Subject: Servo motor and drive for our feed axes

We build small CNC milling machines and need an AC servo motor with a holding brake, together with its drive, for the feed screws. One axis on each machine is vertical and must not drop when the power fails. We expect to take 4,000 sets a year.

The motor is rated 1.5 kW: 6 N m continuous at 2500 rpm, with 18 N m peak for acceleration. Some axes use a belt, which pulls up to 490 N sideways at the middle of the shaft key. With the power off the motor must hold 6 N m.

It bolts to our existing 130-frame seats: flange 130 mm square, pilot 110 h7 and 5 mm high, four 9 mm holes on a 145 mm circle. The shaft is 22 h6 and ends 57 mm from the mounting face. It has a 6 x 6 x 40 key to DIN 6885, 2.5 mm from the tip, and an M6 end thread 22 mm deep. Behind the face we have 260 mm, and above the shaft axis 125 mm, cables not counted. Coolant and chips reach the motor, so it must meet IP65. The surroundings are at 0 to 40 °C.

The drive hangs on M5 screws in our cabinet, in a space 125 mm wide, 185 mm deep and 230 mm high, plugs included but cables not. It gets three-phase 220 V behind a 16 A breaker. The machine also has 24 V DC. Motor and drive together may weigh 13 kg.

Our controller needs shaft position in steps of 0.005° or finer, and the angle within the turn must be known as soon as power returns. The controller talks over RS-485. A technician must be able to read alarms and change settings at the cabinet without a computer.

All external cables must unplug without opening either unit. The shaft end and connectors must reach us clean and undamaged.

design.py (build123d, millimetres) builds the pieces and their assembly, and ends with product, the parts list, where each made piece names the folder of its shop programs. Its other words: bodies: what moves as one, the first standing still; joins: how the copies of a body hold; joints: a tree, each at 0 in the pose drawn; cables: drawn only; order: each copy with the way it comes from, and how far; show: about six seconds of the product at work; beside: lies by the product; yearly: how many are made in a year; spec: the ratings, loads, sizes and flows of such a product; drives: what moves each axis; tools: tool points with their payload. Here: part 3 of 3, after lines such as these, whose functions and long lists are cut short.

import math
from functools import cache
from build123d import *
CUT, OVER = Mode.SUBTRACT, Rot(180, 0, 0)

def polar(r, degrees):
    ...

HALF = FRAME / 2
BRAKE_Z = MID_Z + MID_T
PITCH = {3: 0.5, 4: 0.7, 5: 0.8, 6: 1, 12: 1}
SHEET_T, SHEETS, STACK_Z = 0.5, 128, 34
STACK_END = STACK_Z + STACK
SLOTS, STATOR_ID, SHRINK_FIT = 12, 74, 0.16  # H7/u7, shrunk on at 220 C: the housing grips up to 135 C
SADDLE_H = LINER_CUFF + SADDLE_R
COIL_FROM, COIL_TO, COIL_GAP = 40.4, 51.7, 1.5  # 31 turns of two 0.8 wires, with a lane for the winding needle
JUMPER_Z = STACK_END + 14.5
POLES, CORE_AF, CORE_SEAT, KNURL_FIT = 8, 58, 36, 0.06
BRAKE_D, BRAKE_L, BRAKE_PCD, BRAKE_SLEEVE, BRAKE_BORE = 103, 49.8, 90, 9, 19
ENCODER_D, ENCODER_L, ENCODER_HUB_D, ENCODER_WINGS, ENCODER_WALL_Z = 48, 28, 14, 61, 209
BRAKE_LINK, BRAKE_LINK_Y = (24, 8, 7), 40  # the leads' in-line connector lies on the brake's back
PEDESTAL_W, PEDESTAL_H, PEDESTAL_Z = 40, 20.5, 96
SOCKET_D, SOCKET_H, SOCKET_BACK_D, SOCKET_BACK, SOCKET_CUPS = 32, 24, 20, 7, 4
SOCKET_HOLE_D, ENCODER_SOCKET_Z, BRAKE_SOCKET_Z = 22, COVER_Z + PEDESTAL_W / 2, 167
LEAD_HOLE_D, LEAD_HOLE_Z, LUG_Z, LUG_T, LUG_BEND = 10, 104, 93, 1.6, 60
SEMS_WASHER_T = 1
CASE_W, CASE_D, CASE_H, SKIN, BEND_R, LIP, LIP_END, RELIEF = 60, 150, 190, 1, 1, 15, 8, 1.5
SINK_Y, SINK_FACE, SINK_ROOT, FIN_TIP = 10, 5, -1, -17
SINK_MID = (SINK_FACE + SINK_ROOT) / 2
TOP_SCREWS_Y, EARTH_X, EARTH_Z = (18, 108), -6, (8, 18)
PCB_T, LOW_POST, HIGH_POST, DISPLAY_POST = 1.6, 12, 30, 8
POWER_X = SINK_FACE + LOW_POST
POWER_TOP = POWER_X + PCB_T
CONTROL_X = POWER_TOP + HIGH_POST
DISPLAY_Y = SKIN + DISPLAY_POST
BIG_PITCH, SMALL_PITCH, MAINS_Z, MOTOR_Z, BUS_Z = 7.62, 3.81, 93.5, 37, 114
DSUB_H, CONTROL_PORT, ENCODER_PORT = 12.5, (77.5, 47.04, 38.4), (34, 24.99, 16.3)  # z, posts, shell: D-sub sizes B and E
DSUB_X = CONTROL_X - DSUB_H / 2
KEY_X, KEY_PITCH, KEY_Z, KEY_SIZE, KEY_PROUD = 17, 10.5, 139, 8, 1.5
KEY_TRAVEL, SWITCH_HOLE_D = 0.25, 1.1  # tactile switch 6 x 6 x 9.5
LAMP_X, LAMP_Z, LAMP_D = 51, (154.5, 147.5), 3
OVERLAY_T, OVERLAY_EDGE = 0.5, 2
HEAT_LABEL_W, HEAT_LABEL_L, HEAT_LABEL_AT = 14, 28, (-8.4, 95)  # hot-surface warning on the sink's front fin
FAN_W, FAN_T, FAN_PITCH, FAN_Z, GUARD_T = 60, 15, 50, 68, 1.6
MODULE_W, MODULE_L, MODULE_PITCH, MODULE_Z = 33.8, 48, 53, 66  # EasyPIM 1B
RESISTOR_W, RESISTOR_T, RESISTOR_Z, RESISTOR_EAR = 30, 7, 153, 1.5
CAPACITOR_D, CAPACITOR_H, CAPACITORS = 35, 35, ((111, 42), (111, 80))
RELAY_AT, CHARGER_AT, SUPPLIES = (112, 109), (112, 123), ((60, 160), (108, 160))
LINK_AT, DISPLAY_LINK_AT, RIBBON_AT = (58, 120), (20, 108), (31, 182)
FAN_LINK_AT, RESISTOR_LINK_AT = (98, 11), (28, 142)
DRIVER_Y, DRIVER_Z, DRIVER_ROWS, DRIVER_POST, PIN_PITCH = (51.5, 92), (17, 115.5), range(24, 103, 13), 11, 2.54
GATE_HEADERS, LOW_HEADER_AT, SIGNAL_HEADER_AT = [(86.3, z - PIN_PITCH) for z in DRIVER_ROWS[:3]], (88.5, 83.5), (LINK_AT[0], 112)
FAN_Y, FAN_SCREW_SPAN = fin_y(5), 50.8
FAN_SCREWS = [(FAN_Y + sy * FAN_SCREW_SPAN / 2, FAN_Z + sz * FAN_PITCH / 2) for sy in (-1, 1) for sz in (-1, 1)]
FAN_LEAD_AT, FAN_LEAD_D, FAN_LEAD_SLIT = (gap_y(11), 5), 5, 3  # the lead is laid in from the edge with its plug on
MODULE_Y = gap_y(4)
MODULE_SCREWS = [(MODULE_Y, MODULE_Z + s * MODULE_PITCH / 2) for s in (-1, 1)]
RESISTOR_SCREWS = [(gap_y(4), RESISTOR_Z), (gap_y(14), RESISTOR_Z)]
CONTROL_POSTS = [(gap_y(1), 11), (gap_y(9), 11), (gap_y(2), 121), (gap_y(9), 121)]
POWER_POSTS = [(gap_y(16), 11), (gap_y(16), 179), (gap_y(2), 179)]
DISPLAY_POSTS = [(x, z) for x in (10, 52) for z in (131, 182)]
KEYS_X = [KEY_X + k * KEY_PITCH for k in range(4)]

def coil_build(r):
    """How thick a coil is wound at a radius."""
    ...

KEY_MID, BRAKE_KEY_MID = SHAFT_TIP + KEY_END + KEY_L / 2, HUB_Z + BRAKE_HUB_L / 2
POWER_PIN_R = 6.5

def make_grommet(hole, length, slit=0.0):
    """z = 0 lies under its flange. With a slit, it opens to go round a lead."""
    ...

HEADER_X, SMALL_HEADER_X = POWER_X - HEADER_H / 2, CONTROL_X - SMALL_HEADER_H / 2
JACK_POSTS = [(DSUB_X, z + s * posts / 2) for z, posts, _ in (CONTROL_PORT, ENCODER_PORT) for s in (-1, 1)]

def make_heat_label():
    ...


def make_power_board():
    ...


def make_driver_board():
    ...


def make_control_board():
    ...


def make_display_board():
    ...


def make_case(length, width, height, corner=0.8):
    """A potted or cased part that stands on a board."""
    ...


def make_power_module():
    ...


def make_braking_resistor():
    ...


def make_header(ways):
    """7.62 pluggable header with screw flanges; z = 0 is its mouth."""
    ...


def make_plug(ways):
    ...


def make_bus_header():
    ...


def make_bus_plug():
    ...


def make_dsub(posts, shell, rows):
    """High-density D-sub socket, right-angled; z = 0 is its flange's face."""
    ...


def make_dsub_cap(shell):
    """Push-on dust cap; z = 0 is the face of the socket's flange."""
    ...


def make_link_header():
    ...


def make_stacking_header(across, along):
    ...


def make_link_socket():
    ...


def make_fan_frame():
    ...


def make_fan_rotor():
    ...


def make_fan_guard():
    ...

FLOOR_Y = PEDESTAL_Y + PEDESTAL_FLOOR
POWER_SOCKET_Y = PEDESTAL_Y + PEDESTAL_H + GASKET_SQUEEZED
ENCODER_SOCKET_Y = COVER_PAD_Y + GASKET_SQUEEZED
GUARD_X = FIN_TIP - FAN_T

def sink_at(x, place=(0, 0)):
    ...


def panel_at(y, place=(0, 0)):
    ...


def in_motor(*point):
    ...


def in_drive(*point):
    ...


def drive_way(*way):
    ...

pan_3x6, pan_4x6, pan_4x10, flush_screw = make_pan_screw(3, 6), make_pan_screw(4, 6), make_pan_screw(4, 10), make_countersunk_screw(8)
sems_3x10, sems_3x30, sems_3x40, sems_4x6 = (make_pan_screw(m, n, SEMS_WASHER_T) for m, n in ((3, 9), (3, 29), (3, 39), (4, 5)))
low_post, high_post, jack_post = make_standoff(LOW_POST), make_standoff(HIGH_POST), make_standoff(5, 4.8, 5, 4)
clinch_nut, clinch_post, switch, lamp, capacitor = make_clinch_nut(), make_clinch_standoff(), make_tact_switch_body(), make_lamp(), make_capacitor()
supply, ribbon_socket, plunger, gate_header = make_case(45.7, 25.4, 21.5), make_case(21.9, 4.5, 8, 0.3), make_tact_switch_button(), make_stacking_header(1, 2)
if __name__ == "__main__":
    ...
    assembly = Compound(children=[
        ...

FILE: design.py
        *[panel_at(SINK_Y, (EARTH_X, z)) * sems_4x6 for z in EARTH_Z],  # Earth screw
        panel_at(SINK_Y, HEAT_LABEL_AT) * make_heat_label(),  # Heat label-1
        *[sink_at(SINK_FACE, p) * low_post for p in CONTROL_POSTS + POWER_POSTS],  # Low standoff
        *[sink_at(POWER_TOP, p) * high_post for p in CONTROL_POSTS],  # High standoff
        sink_at(SINK_FACE, ((RESISTOR_SCREWS[0][0] + RESISTOR_SCREWS[1][0]) / 2, RESISTOR_Z)) * make_braking_resistor(),  # Braking resistor-1
        *[sink_at(SINK_FACE + RESISTOR_EAR, p) * pan_4x6 for p in RESISTOR_SCREWS],  # Sink screw
        sink_at(SINK_FACE, (MODULE_Y, MODULE_Z)) * make_power_module(),  # Power module-1
        *[sink_at(SINK_FACE + 1, p) * pan_4x6 for p in MODULE_SCREWS],  # Sink screw
        sink_at(POWER_X) * make_power_board(),  # Power board-1
        *[sink_at(POWER_TOP, p) * capacitor for p in CAPACITORS],  # Bus capacitor
        sink_at(POWER_TOP, RELAY_AT) * make_case(29, 12.7, 15.7),  # Precharge relay-1
        sink_at(POWER_TOP, CHARGER_AT) * make_case(25, 9, 9),  # Precharge resistor-1
        sink_at(POWER_TOP, SUPPLIES[0]) * supply,  # Gate supply-1
        sink_at(POWER_TOP, SUPPLIES[1]) * supply,  # Logic supply-1
        sink_at(POWER_TOP, FAN_LINK_AT) * make_case(7.4, 5.8, 9.8, 0.3),  # Fan connector-1
        sink_at(POWER_TOP, RESISTOR_LINK_AT) * make_case(8.5, 11.8, 14, 0.3),  # Resistor connector-1
        sink_at(POWER_TOP, LINK_AT) * make_link_header(),  # Link header-1
        *[sink_at(POWER_TOP, p) * gate_header for p in GATE_HEADERS],  # Gate header
        sink_at(POWER_TOP, LOW_HEADER_AT) * make_stacking_header(1, 6),  # Low-side header-1
        sink_at(POWER_TOP, SIGNAL_HEADER_AT) * make_stacking_header(4, 2),  # Signal header-1
        sink_at(POWER_TOP + DRIVER_POST) * make_driver_board(),  # Driver board-1
        panel_at(-OVERLAY_T, (HEADER_X, MAINS_Z)) * make_header(6),  # Mains header-1
        panel_at(-OVERLAY_T, (HEADER_X, MOTOR_Z)) * make_header(4),  # Motor header-1
        panel_at(-OVERLAY_T, (HEADER_X, MAINS_Z)) * make_plug(6),  # Mains plug-1
        panel_at(-OVERLAY_T, (HEADER_X, MOTOR_Z)) * make_plug(4),  # Motor plug-1
        *[sink_at(POWER_TOP, p) * pan_3x6 for p in POWER_POSTS],  # Board screw
        sink_at(CONTROL_X + PCB_T) * Rot(0, 180, 0) * make_control_board(),  # Control board-1
        *[sink_at(CONTROL_X + PCB_T, p) * pan_3x6 for p in CONTROL_POSTS],  # Board screw
        sink_at(CONTROL_X, LINK_AT) * OVER * make_link_socket(),  # Link socket-1
        sink_at(CONTROL_X, DISPLAY_LINK_AT) * OVER * Rot(0, 0, 90) * ribbon_socket,  # Ribbon connector-1
        panel_at(SKIN, (DSUB_X, CONTROL_PORT[0])) * make_dsub(*CONTROL_PORT[1:], (15, 15, 14)),  # Control port-1
        panel_at(SKIN, (DSUB_X, ENCODER_PORT[0])) * make_dsub(*ENCODER_PORT[1:], (5, 5, 5)),  # Encoder port-1
        *[panel_at(0, p) * jack_post for p in JACK_POSTS],  # Jack post
        panel_at(SKIN, (DSUB_X, CONTROL_PORT[0])) * make_dsub_cap(CONTROL_PORT[2]),  # Control port cap-1
        panel_at(SKIN, (DSUB_X, ENCODER_PORT[0])) * make_dsub_cap(ENCODER_PORT[2]),  # Encoder port cap-1
        panel_at(-OVERLAY_T, (SMALL_HEADER_X, BUS_Z)) * make_bus_header(),  # Bus header-1
        panel_at(-OVERLAY_T, (SMALL_HEADER_X, BUS_Z)) * make_bus_plug(),  # Bus plug-1
        *[panel_at(0, p) * OVER * clinch_post for p in DISPLAY_POSTS],  # Panel standoff
        panel_at(DISPLAY_Y + PCB_T) * make_display_board(),  # Display board-1
        *[panel_at(DISPLAY_Y + PCB_T, p) * OVER * pan_3x6 for p in DISPLAY_POSTS],  # Board screw
        *[panel_at(DISPLAY_Y, (x, KEY_Z)) * switch for x in KEYS_X],  # Key switch
        *[panel_at(DISPLAY_Y, (x, KEY_Z)) * plunger for x in KEYS_X],  # Switch plunger
        *[panel_at(DISPLAY_Y, (LAMP_X, z)) * lamp for z in LAMP_Z],  # Lamp
        panel_at(DISPLAY_Y + PCB_T, RIBBON_AT) * OVER * ribbon_socket,  # Ribbon connector-2
        sink_at(SINK_FACE, FAN_LEAD_AT) * make_grommet(FAN_LEAD_D, SINK_FACE - SINK_ROOT, 0.2),  # Fan grommet-1
        sink_at(FIN_TIP, (FAN_Y, FAN_Z)) * Rot(0, 180, 0) * make_fan_frame(),  # Fan frame-1
        sink_at(FIN_TIP, (FAN_Y, FAN_Z)) * Rot(0, 180, 0) * make_fan_rotor(),  # Fan rotor-1
        sink_at(GUARD_X, (FAN_Y, FAN_Z)) * OVER * make_fan_guard(),  # Fan guard-1
        *[sink_at(GUARD_X - GUARD_T, p) * OVER * sems_3x40 for p in FAN_SCREWS],  # Fan screw
    ])


# ---------------------------------------------------------------- product
def copies(name, count, first=1):
    return [f"{name}-{k}" for k in range(first, first + count)]


def made(folder, material, finish, **more):
    return {"folder": folder, "material": material, "finish": finish, **more}


def bought(name, material, finish, grams, **more):
    return {"bought": name, "material": material, "finish": finish, "grams": grams, **more}


def thread(male, d, start, end, pitch=None):
    return {"male": male, "d": d, "pitch": pitch or PITCH[d], "from": list(start), "to": list(end)}


def sems(m, length, grams, head="pan head screw", washer="washers", finish="zinc steel"):
    return bought(f"SEMS {head} M{m}x{length} with captive {washer}", "steel", finish, grams, threads=[thread(True, m, (0, 0, 0), (0, 0, SEMS_WASHER_T - length))])


def standoff(name, length, grams, finish="brass", stud=6, depth=6):
    return bought(name, "brass", finish, grams, threads=[thread(True, 3, (0, 0, -0.75), (0, 0, -stud)), thread(False, 3, (0, 0, length), (0, 0, length - depth))])


def dsub(name, port, grams):
    return bought(name, "steel shell, PBT insert", "nickel", grams, inside="black plastic", threads=[thread(False, 3, (0, s * port[1] / 2, 0), (0, s * port[1] / 2, -6)) for s in (-1, 1)])


def put(names, way=None, travel=30, **more):
    step = {"put": [names] if isinstance(names, str) else list(names), **more}
    return {**step, "from": way, "travel": travel} if way else step


BLACK, CASE_GREY = "#1b1c1e paint", "#26272a paint"
BRAKE = "spring-applied brake 8 N m, 24 V, bore 19, 103 x 49.8, flange"
ENCODER = "absolute encoder 17 bit, RS-485, 5 V, 48 x 28, bore 9, with spring mount and keyed lead plug"
SWITCH = "tactile switch 6 x 6 x 9.5, through-hole, 3.5 N"
FAN = "axial fan with brushless motor, 60 x 60 x 15, 12 V 1.8 W, 28 m3/h"
REAR, FRONT, TOP, RIGHT, LEFT = [0, 1, 0], [0, -1, 0], [0, 0, 1], [1, 0, 0], [-1, 0, 0]
CASE_SIDE, FIN_SIDE, PANEL_SIDE, WALL_SIDE = drive_way(1, 0, 0), drive_way(-1, 0, 0), drive_way(0, -1, 0), drive_way(0, 1, 0)
STATOR_SHEETS, ROTOR_SHEETS = copies("Stator lamination", SHEETS), copies("Rotor lamination", SHEETS)
UNDER_DRIVER_BOARD = [*copies("Gate header", 3), "Low-side header-1", "Signal header-1"]
ON_POWER_BOARD = [*UNDER_DRIVER_BOARD, *copies("Bus capacitor", 2), "Precharge relay-1", "Precharge resistor-1", "Gate supply-1", "Logic supply-1", "Fan connector-1", "Resistor connector-1", "Link header-1"]
UNDER_POWER_BOARD = ["Power module-1", "Mains header-1", "Motor header-1"]
ON_CONTROL_BOARD = ["Link socket-1", "Ribbon connector-1", "Control port-1", "Encoder port-1", "Bus header-1"]
ON_DISPLAY_BOARD = copies("Key switch", 4) + copies("Lamp", 2)
KEYS = list(zip(("key 1", "key 2", "key 3", "key 4"), [*copies("Arrow key", 3), "Enter key-1"], copies("Switch plunger", 4)))


ENCODER_SLACK = [(ENCODER_D / 2, 130), (30, 150), *[(32, a) for a in range(180, 421, 30)], (37, 442)]  # (radius, angle): a turn that lets the cover come off
SLACK_LANES = (11.2, 13.2, 9.2)  # radii of the leads' spare turns in the pedestal
FAN_LOOP = [(-2, 4, 4), (7, 12, 3.5), (14, 14, 3.5), (20, 12, 4.5), (22.5, 7, 7), (20, 2, 10), (14, 0, 11)]  # under the board's edge and back to the plug


def cable(d, finish, place, points):
    return {"d": d, "finish": finish, "through": [["frame", place(*p)] for p in points]}


def on_coil(r, angle):
    return (*polar(r, angle), STACK_END + SADDLE_H + coil_build(r) + 0.5)


def jumper(r, first, last, finish):
    """From the rear end of one coil to another's, in an arc above those between."""
    return cable(2, finish, in_motor, [on_coil(r, first + 2), *[(*polar(r, a), JUMPER_Z) for a in range(first + 10, last, 10)], on_coil(r, last - 2)])


def slack_to_pin(r, start, end, climb=7):
    """A turn of spare lead in the pedestal, so that the socket lifts off for soldering. It rises in climb steps, to pass over the earth lug, and ends on the cup at the angle end."""
    low, high, steps = FLOOR_Y + 4, POWER_SOCKET_Y - SOCKET_BACK - SOCKET_CUPS + 2, 7
    turn = [(*polar(r, start + (end - start) * k / (steps + 1)), low + (high - low) * min(k / climb, 1)) for k in range(1, steps + 1)]
    return [(-u, y, PEDESTAL_Z + v) for u, v, y in [*turn, (*polar(POWER_PIN_R + 1.5, end), high)]]


def phase_wiring(k, pin_angle, finish):
    """The lead from the socket to a phase's first coil, and the jumpers that put its four coils in series."""
    first, x = 60 + 30 * k, 3 - 3 * k
    lead = [on_coil(COIL_TO - 1, first), (*polar(COIL_TO, first + 10 - 10 * k), JUMPER_Z + 1), (x, 56.5, JUMPER_Z), (0.9 * x, 58.5, LEAD_HOLE_Z + 4), (0.8 * x, 62, LEAD_HOLE_Z),
            (0.8 * x, FLOOR_Y + 2, LEAD_HOLE_Z), *slack_to_pin(SLACK_LANES[k], 90, pin_angle, 3 if pin_angle > 0 else 6)]
    return [cable(2, finish, in_motor, lead), *[jumper(COIL_FROM + 1.5 + 2.6 * k, a, a + 90, finish) for a in range(first, first + 270, 90)]]


def brake_wiring(side, finish):
    """One core from the brake's coil to the in-line connector, and the socket's pigtail to its other end."""
    r, back, end, y = BRAKE_D / 2 + 2.5, BRAKE_Z + BRAKE_L + BRAKE_LINK[2] / 2, BRAKE_LINK[0] / 2, BRAKE_LINK_Y + 1.25 * side
    lead = [(*polar(BRAKE_D / 2, 70 + 2 * side), BRAKE_Z + 29), *[(*polar(r, 70 + 2 * side), z) for z in (BRAKE_Z + 35, back - 4)], (end + 9 - side, y + 4, back), (end + 5, y, back), (end, y, back)]
    pigtail = [(2.5 * side, HALF - 8, BRAKE_SOCKET_Z), (*polar(r, 94 - 2 * side), BRAKE_SOCKET_Z + 3), (*polar(r, 108 - 2 * side), back - 4), (side - end - 9, y + 4, back), (-end - 5, y, back), (-end, y, back)]
    return [cable(1.6, finish, in_motor, points) for points in (lead, pigtail)]


def ribbon_wire(k):
    """One of ten wires from the display to the control board."""
    way, (x, z), (y, foot) = k - 4.5, RIBBON_AT, DISPLAY_LINK_AT
    return cable(1.2, "grey plastic", in_drive, [(x + 2 * way, DISPLAY_Y + PCB_T + 8, z), (x + 3 + 1.5 * way, 25 + 0.5 * way, z - 6), (44, y + 1.2 * way, 160), (44, y + 1.2 * way, 130),
                                                 (33, y + 1.2 * way, foot + 11), (34, y + 0.6 * way, foot + 2 * way + 1), (CONTROL_X - 8, y, foot + 2 * way)])


product = {
    "name": "AC servo motor 130 frame, 1.5 kW, with brake, and its 220 V drive",
    "yearly": 4000,
    "pieces": {
        "Front shield": made("front_shield", "aluminium A380", "aluminium", inside=BLACK),  # painted black but for its turned faces
        "Stator housing": made("stator_housing", "aluminium 6063-T6", BLACK),
        "Middle shield": made("middle_shield", "aluminium A380", BLACK),
        "Brake housing": made("brake_housing", "aluminium 6063-T6", BLACK),
        "Rear shield": made("rear_shield", "aluminium A380", BLACK),
        "Encoder cover": made("encoder_cover", "aluminium A380", BLACK),
        "Pedestal": made("pedestal", "aluminium A380", BLACK),
        "Cover gasket": made("cover_gasket", "rubber NBR", "black rubber"),
        "Socket gasket": made("socket_gasket", "rubber NBR", "black rubber"),
        "Stator lamination": made("stator_lamination", "electrical steel M400-50A", "grey steel"),
        "Rotor lamination": made("rotor_lamination", "electrical steel M400-50A", "grey steel"),
        "Slot liner": made("slot_liner", "PET", "#efe8d0 plastic"),
        "Slot wedge": made("slot_wedge", "PET", "#efe8d0 plastic"),
        "End insulator": made("end_insulator", "PA6-GF30 V0", "#d9c77a plastic"),
        "Shaft": made("shaft", "steel C45", "bright steel"),
        "Balance ring": made("balance_ring", "aluminium 6061-T6", "aluminium"),
        "Bearing retainer": made("bearing_retainer", "mild steel S235", "zinc steel"),
        "Brake spacer": made("brake_spacer", "free-cutting steel 11SMnPb30", "blackened steel"),
        "Shaft sleeve": made("shaft_sleeve", "LDPE", "#d5dbe0 plastic", flexible=True),
        "Nameplate": made("nameplate", "PET", "#e4e9ee plastic"),
        "Brake label": made("brake_label", "PET", "#e4e9ee plastic"),
        "Heat sink": made("heat_sink", "aluminium 6063-T6", "aluminium"),
        "Drive cover": made("drive_cover", "steel DC01", CASE_GREY),
        "Front panel": made("front_panel", "steel DC01", CASE_GREY),
        "Mounting plate": made("mounting_plate", "aluminium 5052-H32", BLACK),
        "Insulating sheet": made("insulating_sheet", "PC V0", "black plastic"),
        "Heat label": made("heat_label", "PET", "#f2c314 plastic"),
        "Overlay": made("overlay", "PET", "#2e2f30 plastic"),
        "Display filter": made("display_filter", "PC", "#1a1412 plastic"),
        "Arrow key": made("key_cap", "ABS V0", "#b8562b plastic"),
        "Enter key": made("key_cap", "ABS V0", "#35b03c plastic"),
        "Power board": made("power_board", "FR4", "green"),
        "Driver board": made("driver_board", "FR4", "green"),
        "Control board": made("control_board", "FR4", "green"),
        "Display board": made("display_board", "FR4", "green"),
        "Coil": bought("enamelled copper wire 0.8, class F, 31 turns two in hand, wound on the tooth", "copper", "copper", 51),
        "Magnet": bought("NdFeB loaf magnet N38SH, 21.5 x 6.5 x 64, crown R20", "sintered NdFeB", "nickel", 57),
        "Rotor banding": bought("resin-impregnated glass banding tape 0.25 x 16", "glass fibre tape", "#cfc9a0 plastic", 13),
        "Front bearing inner ring": {"bought": "BEARING 6205"}, "Front bearing outer ring": {"bought": "BEARING 6205"},
        "Rear bearing inner ring": {"bought": "BEARING 6204"}, "Rear bearing outer ring": {"bought": "BEARING 6204"},
        "Shaft seal": bought("rotary shaft seal 25 x 40 x 7, type A, nbr", "rubber", "black rubber", 11.8),
        "Front O-ring": {"bought": "ORING 117x2"}, "O-ring": {"bought": "ORING 118x2"},
        "Wave washer": bought("gap-type wave spring for a 47 bearing bore, 47 x 39.2 x 0.6, 3.5 free, 90 N at 2.2", "spring steel", "bright steel", 2.3, flexible=True),
        "Bearing circlip": bought("shaft circlip DIN 471 25 x 1.2, groove 23.9 x 1.3", "spring steel", "blackened steel", 1.9, flexible=True),
        "Brake circlip": bought("shaft circlip DIN 471 19 x 1.2, groove 18 x 1.3", "spring steel", "blackened steel", 1.2, flexible=True),
        "Stator pin": bought("slotted spring pin ISO 8752 5 x 8, heavy duty, 17.54 kN", "spring steel", "blackened steel", 0.75),
        "End dowel": bought("slotted spring pin ISO 8752 4 x 10", "spring steel", "blackened steel", 0.6),
        "Middle dowel": bought("slotted spring pin ISO 8752 4 x 16", "spring steel", "blackened steel", 0.95),
        "Shaft key": bought("parallel key DIN6885 A 6 x 6 x 40, steel C45", "steel C45", "bright steel", 11),
        "Brake key": bought("parallel key DIN6885 A 6 x 6 x 14, steel C45", "steel C45", "bright steel", 3.6),
        "Brake body": bought(BRAKE, "mild steel S235", "zinc steel", 1439),
        "Brake armature": bought(BRAKE, "mild steel S235", "nitrided grey steel", 348),
        "Brake disc": bought(BRAKE, "steel hub, aluminium disc with linings", "black linings", 144),
        "Encoder body": bought(ENCODER, "aluminium and plastic", "dark grey plastic", 65),
        "Encoder hub": bought(ENCODER, "stainless steel", "bright steel", 14),
        "Power socket": bought("YD28 square-flange socket, 4 pins, 500 V, 25 A, flange bare underneath", "zinc alloy, phenolic insert", BLACK, 48),
        "Encoder socket": bought("YD28 square-flange socket, 7 pins, 250 V, 10 A", "zinc alloy, phenolic insert", BLACK, 46),
        "Socket cap": bought("YD28 dust cap with strap", "rubber", "#202226 plastic", 8),
        "Brake socket": bought("XS12 panel socket, 2 pins, 125 V, 5 A, M12 x 1, with pigtail", "brass, nickel plated", "nickel", 9, threads=[thread(True, 12, (0, 0, 0), (0, 0, -6))]),
        "Brake connector": bought("keyed in-line plug and receptacle, 2 ways, 3 A, rated to 125 C", "PBT", "black plastic", 1),
        "Brake socket seal": bought("flat sealing washer 12 x 15 x 1, NBR", "rubber", "black rubber", 0.1),
        "Brake plug": bought("XS12 push-pull cable plug, 2 pins, 125 V, 5 A", "brass, nickel plated", "nickel", 16),
        "Earth lug": bought("bare ring terminal 2.5 mm2, M4, with toothed washer", "copper, tinned", "tin", 1.2),
        # Front screws, tie bolts, brake, retainer and wing screws go in with thread locker
        "Front screw": {"bought": "ISO4762 M5x20", "finish": "zinc steel"}, "Tie bolt": {"bought": "ISO4762 M5x80"}, "Brake screw": {"bought": "ISO4762 M5x60"},
        "Cover screw": sems(4, 14, 2.3, "socket cap screw", "sealing washer of steel and NBR", "blackened steel"),
        "Encoder screw": bought("socket cap screw M4x12, 8.8, with thread-locking patch DIN 267-28", "steel", "blackened steel", 1.8, threads=[thread(True, 4, (0, 0, 0), (0, 0, -12))]),
        "Retainer screw": {"bought": "ISO7045 M4x10"}, "Wing screw": {"bought": "ISO7045 M3x6"}, "Lug screw": {"bought": "ISO7045 M4x10"},
        "Pedestal screw": sems(3, 30, 1.9, washer="sealing washer of steel and NBR"), "Socket screw": sems(3, 10, 1), "Fan screw": sems(3, 40, 2.3), "Earth screw": sems(4, 6, 1.9),
        "Case screw": {"bought": "ISO7045 M3x6", "finish": "blackened steel"}, "Board screw": {"bought": "ISO7045 M3x6"},
        "Sink screw": {"bought": "ISO7045 M4x6"}, "Plate screw": {"bought": "ISO10642 M3x8", "finish": "blackened steel"},
        "Clinch nut": {"bought": "CLINCH M3"}, "Panel standoff": {"bought": "STANDOFF M3x9"},
        "Low standoff": standoff("male-female hexagon standoff M3 x 12 + 6, 5.5 across flats, brass", LOW_POST, 2.7),
        "High standoff": standoff("male-female hexagon standoff M3 x 30 + 6, 5.5 across flats, brass", HIGH_POST, 6.7),
        "Jack post": standoff("D-sub jack post M3, 5 + 5, 4.8 across flats", 5, 0.9, "nickel", 5, 4),
        "Power module": bought("IGBT module FP30R06W1E3, EasyPIM 1B, 600 V 30 A: rectifier, brake chopper, bridge and thermistor, on thermal paste", "PBT on a ceramic base", "#d8d5cc plastic", 24),
        "Braking resistor": bought("aluminium-clad braking resistor 50 ohm 60 W, flat, with thermal fuse", "aluminium", "aluminium", 45),
        "Bus capacitor": bought("snap-in electrolytic capacitor 560 uF 400 V, 35 x 35", "aluminium can", "black plastic", 48),
        "Precharge relay": bought("PCB relay 16 A 250 V, coil 12 V", "plastic case", "black plastic", 12),
        "Precharge resistor": bought("cement resistor 47 ohm 7 W", "ceramic", "white ceramic", 6),
        "Gate supply": bought("potted power module IRM-05-15, 15 V 5 W", "plastic case", "black plastic", 33),
        "Logic supply": bought("potted power module IRM-10-12, 12 V 10 W", "plastic case", "black plastic", 40),
        "Fan connector": bought("JST XH header with its keyed plug, 2 ways", "PA66", "white plastic", 0.5),
        "Resistor connector": bought("JST VH header with its keyed plug, 2 ways at 7.92, 10 A", "PA66", "white plastic", 1.5),
        "Ribbon connector": bought("JST PH header with its keyed plug, 10 ways", "PA66", "white plastic", 1),
        "Link header": bought("board-stacking pin header 2 x 10, 2.54", "PBT, brass pins", "black plastic", 3),
        "Gate header": bought("board-stacking pin header 1 x 2, 2.54, 11 high", "PBT, brass pins", "black plastic", 0.2),
        "Low-side header": bought("board-stacking pin header 1 x 6, 2.54, 11 high", "PBT, brass pins", "black plastic", 0.6),
        "Signal header": bought("board-stacking pin header 2 x 4, 2.54, 11 high", "PBT, brass pins", "black plastic", 0.8),
        "Link socket": bought("pin socket 2 x 10, 2.54", "PBT, bronze contacts", "black plastic", 2),
        "Mains header": bought("pluggable terminal header 7.62, 6 ways, screw flanges, 400 V 20 A", "PA66 V0", "#e6e3d8 plastic", 5),
        "Motor header": bought("pluggable terminal header 7.62, 4 ways, screw flanges, 400 V 20 A", "PA66 V0", "#e6e3d8 plastic", 4),
        "Mains plug": bought("screw terminal plug 7.62, 6 ways, screw flanges, 400 V 20 A", "PA66 V0", "#e6e3d8 plastic", 14),
        "Motor plug": bought("screw terminal plug 7.62, 4 ways, screw flanges, 400 V 20 A", "PA66 V0", "#e6e3d8 plastic", 10),

        "Bus header": bought("pluggable terminal header 3.81, 3 ways, 8 A", "PA66 V0", "#3fae62 plastic", 1),
        "Bus plug": bought("screw terminal plug 3.81, 3 ways, 8 A", "PA66 V0", "#3fae62 plastic", 2.4),
        "Control port": dsub("D-sub socket, high density, 44 ways, right-angled", CONTROL_PORT, 14),
        "Encoder port": dsub("D-sub socket, high density, 15 ways, right-angled", ENCODER_PORT, 8),
        "Control port cap": bought("push-on dust cap for a D-sub socket, size B", "LDPE", "black plastic", 0.7),
        "Encoder port cap": bought("push-on dust cap for a D-sub socket, size E", "LDPE", "black plastic", 0.3),
        "Key switch": bought(SWITCH, "pa6", "black plastic", 0.25), "Switch plunger": bought(SWITCH, "pom", "grey plastic", 0.088),
        "Lead grommet": bought("sleeve grommet for a 10 hole, 7 long", "rubber", "black rubber", 0.3),
        "Fan grommet": bought("split sleeve grommet for a 5 hole, 6 long", "rubber", "black rubber", 0.1),
        "Lamp": bought("LED 3 mm on a spacer, 2 V 5 mA", "epoxy", "#6f7a66 plastic", 0.2),
        "Fan frame": bought(FAN, "pbt, glass-filled", "black plastic", 24.4),
        "Fan rotor": bought(FAN, "pbt, glass-filled, on a steel ring magnet", "dark grey plastic", 16.8),
        "Fan guard": bought("wire finger guard for a 60 fan", "steel wire", "nickel", 9),
    },
    "bodies": {
        "frame": ["Stator housing-1"],
        "rotor": ["Shaft-1", *ROTOR_SHEETS, *copies("Balance ring", 2), *copies("Magnet", POLES), "Rotor banding-1", "Shaft key-1", "Shaft sleeve-1", "Front bearing inner ring-1",
                  "Rear bearing inner ring-1", "Bearing circlip-1", "Brake spacer-1", "Brake key-1", "Brake disc-1", "Brake circlip-1", "Encoder hub-1", "Encoder screw-1"],
        "fan": ["Fan rotor-1"],
        **{key: [plunger, cap] for key, cap, plunger in KEYS},
    },
    "joins": [
        *[[sheet, following, "press"] for pack in (STATOR_SHEETS, ROTOR_SHEETS) for sheet, following in zip(pack, pack[1:])],  # interlocked by their pegs
        *[[sheet, "Stator housing-1", "press"] for sheet in STATOR_SHEETS],  # the hot housing is shrunk over the pack
        *[[sheet, "Shaft-1", "press"] for sheet in ROTOR_SHEETS + copies("Balance ring", 2)],  # on a straight knurl
        *[[name, sheet, "glue"] for name, sheet in zip(copies("End insulator", 2), (STATOR_SHEETS[0], STATOR_SHEETS[-1]))],
        *[[f"Slot liner-{k}", f"{name}-{k}", "glue"] for k in range(1, SLOTS + 1) for name in ("Coil", "Slot wedge")],  # varnished
        *[[name, "End insulator-2", "tie"] for name in copies("Coil", SLOTS)],  # wound round the tooth and both insulators
        *[[name, other, "glue"] for name in copies("Magnet", POLES) for other in (ROTOR_SHEETS[0], "Rotor banding-1")],  # glued along the whole stack
        *[[name, "Shaft-1", "press"] for name in ("Front bearing inner ring-1", "Rear bearing inner ring-1", "Shaft key-1", "Brake key-1", "Shaft sleeve-1")],
        ["Shaft seal-1", "Front shield-1", "press"], ["Stator pin-1", "Stator housing-1", "press"], ["Lead grommet-1", "Stator housing-1", "press"], ["Fan grommet-1", "Heat sink-1", "press"],
        ["End dowel-1", "Front shield-1", "press"], ["Middle dowel-1", "Middle shield-1", "press"], ["End dowel-2", "Rear shield-1", "press"],
        ["Brake connector-1", "Brake body-1", "glue"],  # bedded in silicone once it is mated
        *[[cap, plunger, "press"] for _, cap, plunger in KEYS],
        ["Socket cap-1", "Power socket-1", "press"], ["Socket cap-2", "Encoder socket-1", "press"],
        ["Control port cap-1", "Control port-1", "press"], ["Encoder port cap-1", "Encoder port-1", "press"],
        ["Brake plug-1", "Brake socket-1", "press"],  # held by its own push-pull latch
        *[[name, "Stator housing-1", "glue"] for name in copies("Nameplate", 2)], ["Brake label-1", "Brake housing-1", "glue"],
        ["Overlay-1", "Front panel-1", "glue"], ["Display filter-1", "Front panel-1", "glue"], ["Insulating sheet-1", "Mounting plate-1", "glue"], ["Heat label-1", "Heat sink-1", "glue"],
        *[[name, "Drive cover-1", "press"] for name in copies("Clinch nut", 2)],
        *[[name, "Front panel-1", "press"] for name in copies("Clinch nut", 2, 3) + copies("Panel standoff", 4)],
        *[[name, "Power board-1", "solder"] for name in ON_POWER_BOARD + UNDER_POWER_BOARD],
        *[[name, "Driver board-1", "solder"] for name in UNDER_DRIVER_BOARD],
        *[[name, "Control board-1", "solder"] for name in ON_CONTROL_BOARD],
        *[[name, "Display board-1", "solder"] for name in ON_DISPLAY_BOARD + ["Ribbon connector-2"]],
        *[[f"{name} plug-1", f"{name} header-1", "press"] for name in ("Mains", "Motor", "Bus")],  # held by their spring contacts, the white ones by their flange screws too
    ],
    "joints": [
        {"name": "shaft", "type": "hinge", "on": "frame", "moves": "rotor", "at": in_motor(0, 0, 0), "axis": FRONT},
        {"name": "fan", "type": "hinge", "on": "frame", "moves": "fan", "at": in_drive(FIN_TIP, FAN_Y, FAN_Z), "axis": CASE_SIDE},
        # each key's return spring and both its stops are inside the switch
        *[{"name": key, "type": "slide", "on": "frame", "moves": key, "at": in_drive(x, DISPLAY_Y, KEY_Z), "axis": WALL_SIDE, "range": [0, KEY_TRAVEL]} for (key, *_), x in zip(KEYS, KEYS_X)],
    ],
    "drives": [
        {"joint": "shaft", "by": ["Stator lamination-64", "Magnet-1"], "rated": 6, "peak": 18, "speed": 15000, "brake": True},
        {"joint": "fan", "by": ["Fan frame-1", "Fan rotor-1"], "rated": 0.002, "peak": 0.004, "speed": 24000},
    ],
    "tools": [{"on": "Shaft-1", "at": in_motor(0, 0, KEY_MID), "payload_kg": 5}],
    # Mains: 220 V on the six-way plug (R, S, T, PE) behind the machine's 16 A breaker and line filter, three phases 7 A, or R and T alone up to 1 kW;
    #   three varistors, X2 and Y2 capacitors on the power board.
    # Earth: PE reaches the motor plug and the heat sink; cover, panel and mounting plate are masked bare under their screws. In the motor, the earth screw clamps
    #   lug, pedestal and housing together, and the socket's flange bears on the pedestal's collar, all masked bare.
    # Bus: 310 V from the module's rectifier, 1120 uF; the bridge gives 6 A, 18 A peak, to the four-way plug (20 A), the machine's cable,
    #   the power socket (25 A) and the three phase leads. The chopper feeds the braking resistor, 50 ohm, and beside it one of 50 ohm or more on P and BK.
    #   Both supplies run from the bus through a 1 A fuse, so controller, chopper and the power lamp work on while it is charged. They draw it down
    #   to 100 V in ten seconds, and a 47k bleeder takes it under 50 V in forty more.
    # 15 V, 0.33 A, gate supply: the driver board's seven opto gate drivers. 12 V, 0.85 A, logic supply: fan (0.15 A, fan lead), precharge relay, 5 V regulator.
    # 5 V, 0.5 A: current sensors, display (ribbon), encoder (15-way port, the machine's cable, encoder socket, encoder lead), and 3.3 V for the controller.
    #   The 12 V, 5 V and 3.3 V circuits, which can be touched, have reinforced insulation from all that is live.
    # Brake: the machine's 24 V, 1.04 A, switched by the machine's relay on output BRK (50 mA) of the 44-way port, through the brake plug, its connector and the brake leads.
    # Stop: the machine's stop button cuts the brake's 24 V and opens input STOP, which disables the gate buffer. So does a latch, within 3 us of 57 A in any phase or in the bus.
    #   Output ALM opens to tell the machine's controller; the mains stay on, so the alarm can be read and the position is kept.
    # Heat: at 100 C on the module's thermistor, read across an isolator, the controller stops the motor, closes the brake through BRK,
    #   and only then disables the gate buffer and opens ALM.
    # The cables from the mains and between drive and motor belong to the machine: the set is sold with empty plugs and capped sockets.
    "cables": [
        *phase_wiring(0, 315, "blue silicone"), *phase_wiring(1, 405, "black silicone"), *phase_wiring(2, -225, "red silicone"),
        *[jumper(COIL_TO - 1, a, a + 30, "white silicone") for a in (-30, 0)],  # star point
        cable(2, "#9bb52a plastic", in_motor, [(10, FLOOR_Y + 7, LUG_Z), *slack_to_pin(SLACK_LANES[2], 190, -135)]),
        *brake_wiring(-1, "red silicone"), *brake_wiring(1, "black silicone"),
        cable(4, "grey plastic", in_motor, [*[(*polar(r, a), ENCODER_SOCKET_Z) for r, a in ENCODER_SLACK], (0, ENCODER_SOCKET_Y - SOCKET_BACK - SOCKET_CUPS, ENCODER_SOCKET_Z)]),
        cable(2.4, "black plastic", in_drive, [(FIN_TIP - 2, FAN_Y, FAN_Z - FAN_W / 2), (FIN_TIP - 3, FAN_Y + 12, 20), (FIN_TIP - 7, FAN_LEAD_AT[0] - 10, FAN_LEAD_AT[1] + 1), (FIN_TIP - 4, FAN_LEAD_AT[0] - 3, FAN_LEAD_AT[1]),
                                               *[(x, *FAN_LEAD_AT) for x in (FIN_TIP + 4, SINK_ROOT - 2, SINK_MID, SINK_FACE + 2.5)],
                                               *[(POWER_TOP + x, FAN_LINK_AT[0] + y, z) for x, y, z in FAN_LOOP], (POWER_TOP + 9.8, *FAN_LINK_AT)]),
        *[cable(2, "white silicone", in_drive, [(SINK_FACE + 5, RESISTOR_SCREWS[0][0] + 6, z), (SINK_FACE + 6, 30, z), (POWER_X - 2, 17, z), (POWER_TOP + 14, 17, z), (POWER_TOP + 21, 23, z), (POWER_TOP + 14, RESISTOR_LINK_AT[0], z)])
          for z in (RESISTOR_LINK_AT[1] - 3, RESISTOR_LINK_AT[1] + 4)],
        *[ribbon_wire(k) for k in range(10)],
    ],
    "order": [
        # each die presses its blanks into one another, and gives whole packs
        *[{"group": name, "steps": [put(pack[0]), *[put(sheet, REAR, 10) for sheet in pack[1:]]]} for name, pack in (("stator pack", STATOR_SHEETS), ("rotor pack", ROTOR_SHEETS))],
        {"group": "stator", "steps": [
            put("@stator pack"), put(copies("Slot liner", SLOTS), REAR, 80), put("End insulator-1", FRONT, 20), put("End insulator-2", REAR, 20),
            *[put(name, in_place="wound") for name in copies("Coil", SLOTS)], put(copies("Slot wedge", SLOTS), REAR, 80)]},
        {"group": "rotor", "steps": [
            put("Shaft-1"), *[put(name, REAR, 190) for name in ("Balance ring-1", "@rotor pack", "Balance ring-2")],
            *[put(name, [-polar(1, 45 * k)[0], 0, polar(1, 45 * k)[1]], 20) for k, name in enumerate(copies("Magnet", POLES))],
            put("Rotor banding-1", in_place="wound"), put(["Rear bearing inner ring-1", "Rear bearing outer ring-1"], REAR, 110)]},
        {"group": "front end", "steps": [
            put("Front shield-1"), put(["Front O-ring-1", "End dowel-1"], REAR, 20), put(["Front bearing inner ring-1", "Front bearing outer ring-1"], REAR), put("Bearing retainer-1", REAR),
            put(copies("Retainer screw", 3), REAR), put("@rotor", REAR, 100), put("Bearing circlip-1", FRONT, 70), put("Shaft seal-1", FRONT, 70)]},
        {"group": "middle shield", "steps": [put("Middle shield-1"), put("O-ring-1", FRONT), put(["O-ring-2", "Middle dowel-1"], REAR), put("Wave washer-1", FRONT)]},
        {"group": "rear shield", "steps": [put("Rear shield-1"), put(["O-ring-3", "End dowel-2"], FRONT)]},
        {"group": "brake housing", "steps": [put("Brake housing-1"), put("Brake socket seal-1", TOP), put("Brake socket-1", TOP)]},  # the pigtail turns freely with its socket
        put("Stator housing-1"), put("@stator", REAR, 110), put("Stator pin-1", TOP), put("@front end", FRONT, 210), put(copies("Front screw", 4), FRONT),
        put("@middle shield", REAR, 110), put("Brake spacer-1", REAR, 100), put("Brake key-1", RIGHT, 15),
        put(["Brake body-1", "Brake armature-1", "Brake disc-1"], REAR, 90), put(copies("Brake screw", 3), REAR, 70), put("Brake circlip-1", REAR, 60),
        put("@brake housing", REAR, 90), put("Brake connector-1", REAR), put("@rear shield", REAR, 40), put(copies("Tie bolt", 4), REAR, 90),
        put(["Encoder body-1", "Encoder hub-1"], REAR), put("Encoder screw-1", REAR), put(copies("Wing screw", 2), REAR, 40),
        put("Cover gasket-1", REAR, 40), put("Encoder cover-1", REAR, 40), put(copies("Cover screw", 4), REAR, 50),
        put("Socket gasket-1", TOP), put("Pedestal-1", TOP), put(["Earth lug-1", "Lead grommet-1"], TOP), put("Lug screw-1", TOP, 40), put(copies("Socket gasket", 2, 2), TOP),
        put(["Power socket-1", "Encoder socket-1"], TOP), put(copies("Pedestal screw", 4) + copies("Socket screw", 4), TOP, 60),
        put(copies("Socket cap", 2), TOP), put("Brake plug-1", TOP), put(["Nameplate-1", "Brake label-1"], TOP), put("Nameplate-2", LEFT),
        put("Shaft key-1", RIGHT, 15), put("Shaft sleeve-1", FRONT, 60),
        {"group": "power board", "steps": [put("Power board-1"), put(ON_POWER_BOARD, CASE_SIDE), put(UNDER_POWER_BOARD, FIN_SIDE), put("Driver board-1", CASE_SIDE)]},
        {"group": "control board", "steps": [put("Control board-1"), put(ON_CONTROL_BOARD, FIN_SIDE)]},
        {"group": "display board", "steps": [put("Display board-1"), put(ON_DISPLAY_BOARD + copies("Switch plunger", 4), PANEL_SIDE), put("Ribbon connector-2", WALL_SIDE),
                                             put([cap for _, cap, _ in KEYS], PANEL_SIDE)]},
        {"group": "panel", "steps": [
            put("Front panel-1"), put(copies("Clinch nut", 2, 3), FIN_SIDE, 10), put(copies("Panel standoff", 4), PANEL_SIDE, 15), put("Overlay-1", PANEL_SIDE), put("Display filter-1", PANEL_SIDE),
            put("@display board", WALL_SIDE), put(copies("Board screw", 4, 8), WALL_SIDE)]},
        {"group": "cover", "steps": [put("Drive cover-1"), put(copies("Clinch nut", 2), PANEL_SIDE, 10)]},
        {"group": "mounting plate", "steps": [put("Mounting plate-1"), put("Insulating sheet-1", PANEL_SIDE)]},
        {"group": "drive", "steps": [
            put("Heat sink-1"), put(["Fan frame-1", "Fan rotor-1"], FIN_SIDE), put("Fan guard-1", FIN_SIDE), put(copies("Fan screw", 4), FIN_SIDE, 50),
            # the fan's lead is laid into the sink's slit and the split grommet closed round it; it is plugged in before the cover goes on
            put([*copies("Low standoff", 7), "Fan grommet-1"], CASE_SIDE), put("Braking resistor-1", CASE_SIDE), put(copies("Sink screw", 2), CASE_SIDE),
            put("@power board", CASE_SIDE), put(copies("Sink screw", 2, 3), CASE_SIDE, 60), put(copies("Board screw", 3) + copies("High standoff", 4), CASE_SIDE, 50),
            put("@control board", CASE_SIDE), put(copies("Board screw", 4, 4), CASE_SIDE), put("@panel", PANEL_SIDE), put(copies("Jack post", 4), PANEL_SIDE),
            put("@cover", CASE_SIDE, 70), put(copies("Case screw", 2), TOP), put(copies("Case screw", 2, 3), CASE_SIDE),
            put("@mounting plate", WALL_SIDE), put(copies("Plate screw", 5), WALL_SIDE),
            put([*copies("Earth screw", 2), "Heat label-1"], PANEL_SIDE),
            put(["Mains plug-1", "Motor plug-1", "Bus plug-1", "Control port cap-1", "Encoder port cap-1"], PANEL_SIDE)]},
        put("@drive", CASE_SIDE, 100),
    ],
    "beside": ["Heat sink-1"],
    "show": [{"move": {"shaft": 360, "fan": 720}, "seconds": 1.5}, {"move": {"shaft": 270, "fan": 1200}, "seconds": 1}, {"move": {"shaft": -90, "fan": 1800}, "seconds": 1.2},
             {"move": {"shaft": 1080, "fan": 3240}, "seconds": 2.3, "steady": True}],
    "spec": {"grams": 12500,
             "volts": 220, "watts": 1500, "mates": [["Front shield-1", "PCD 145"]],
             "loads": [{"on": "Shaft-1", "newtons": 490, "way": [0, 0, -1], "at": in_motor(0, 0, KEY_MID)}, {"joint": "shaft", "newton_metres": 18}]},
}
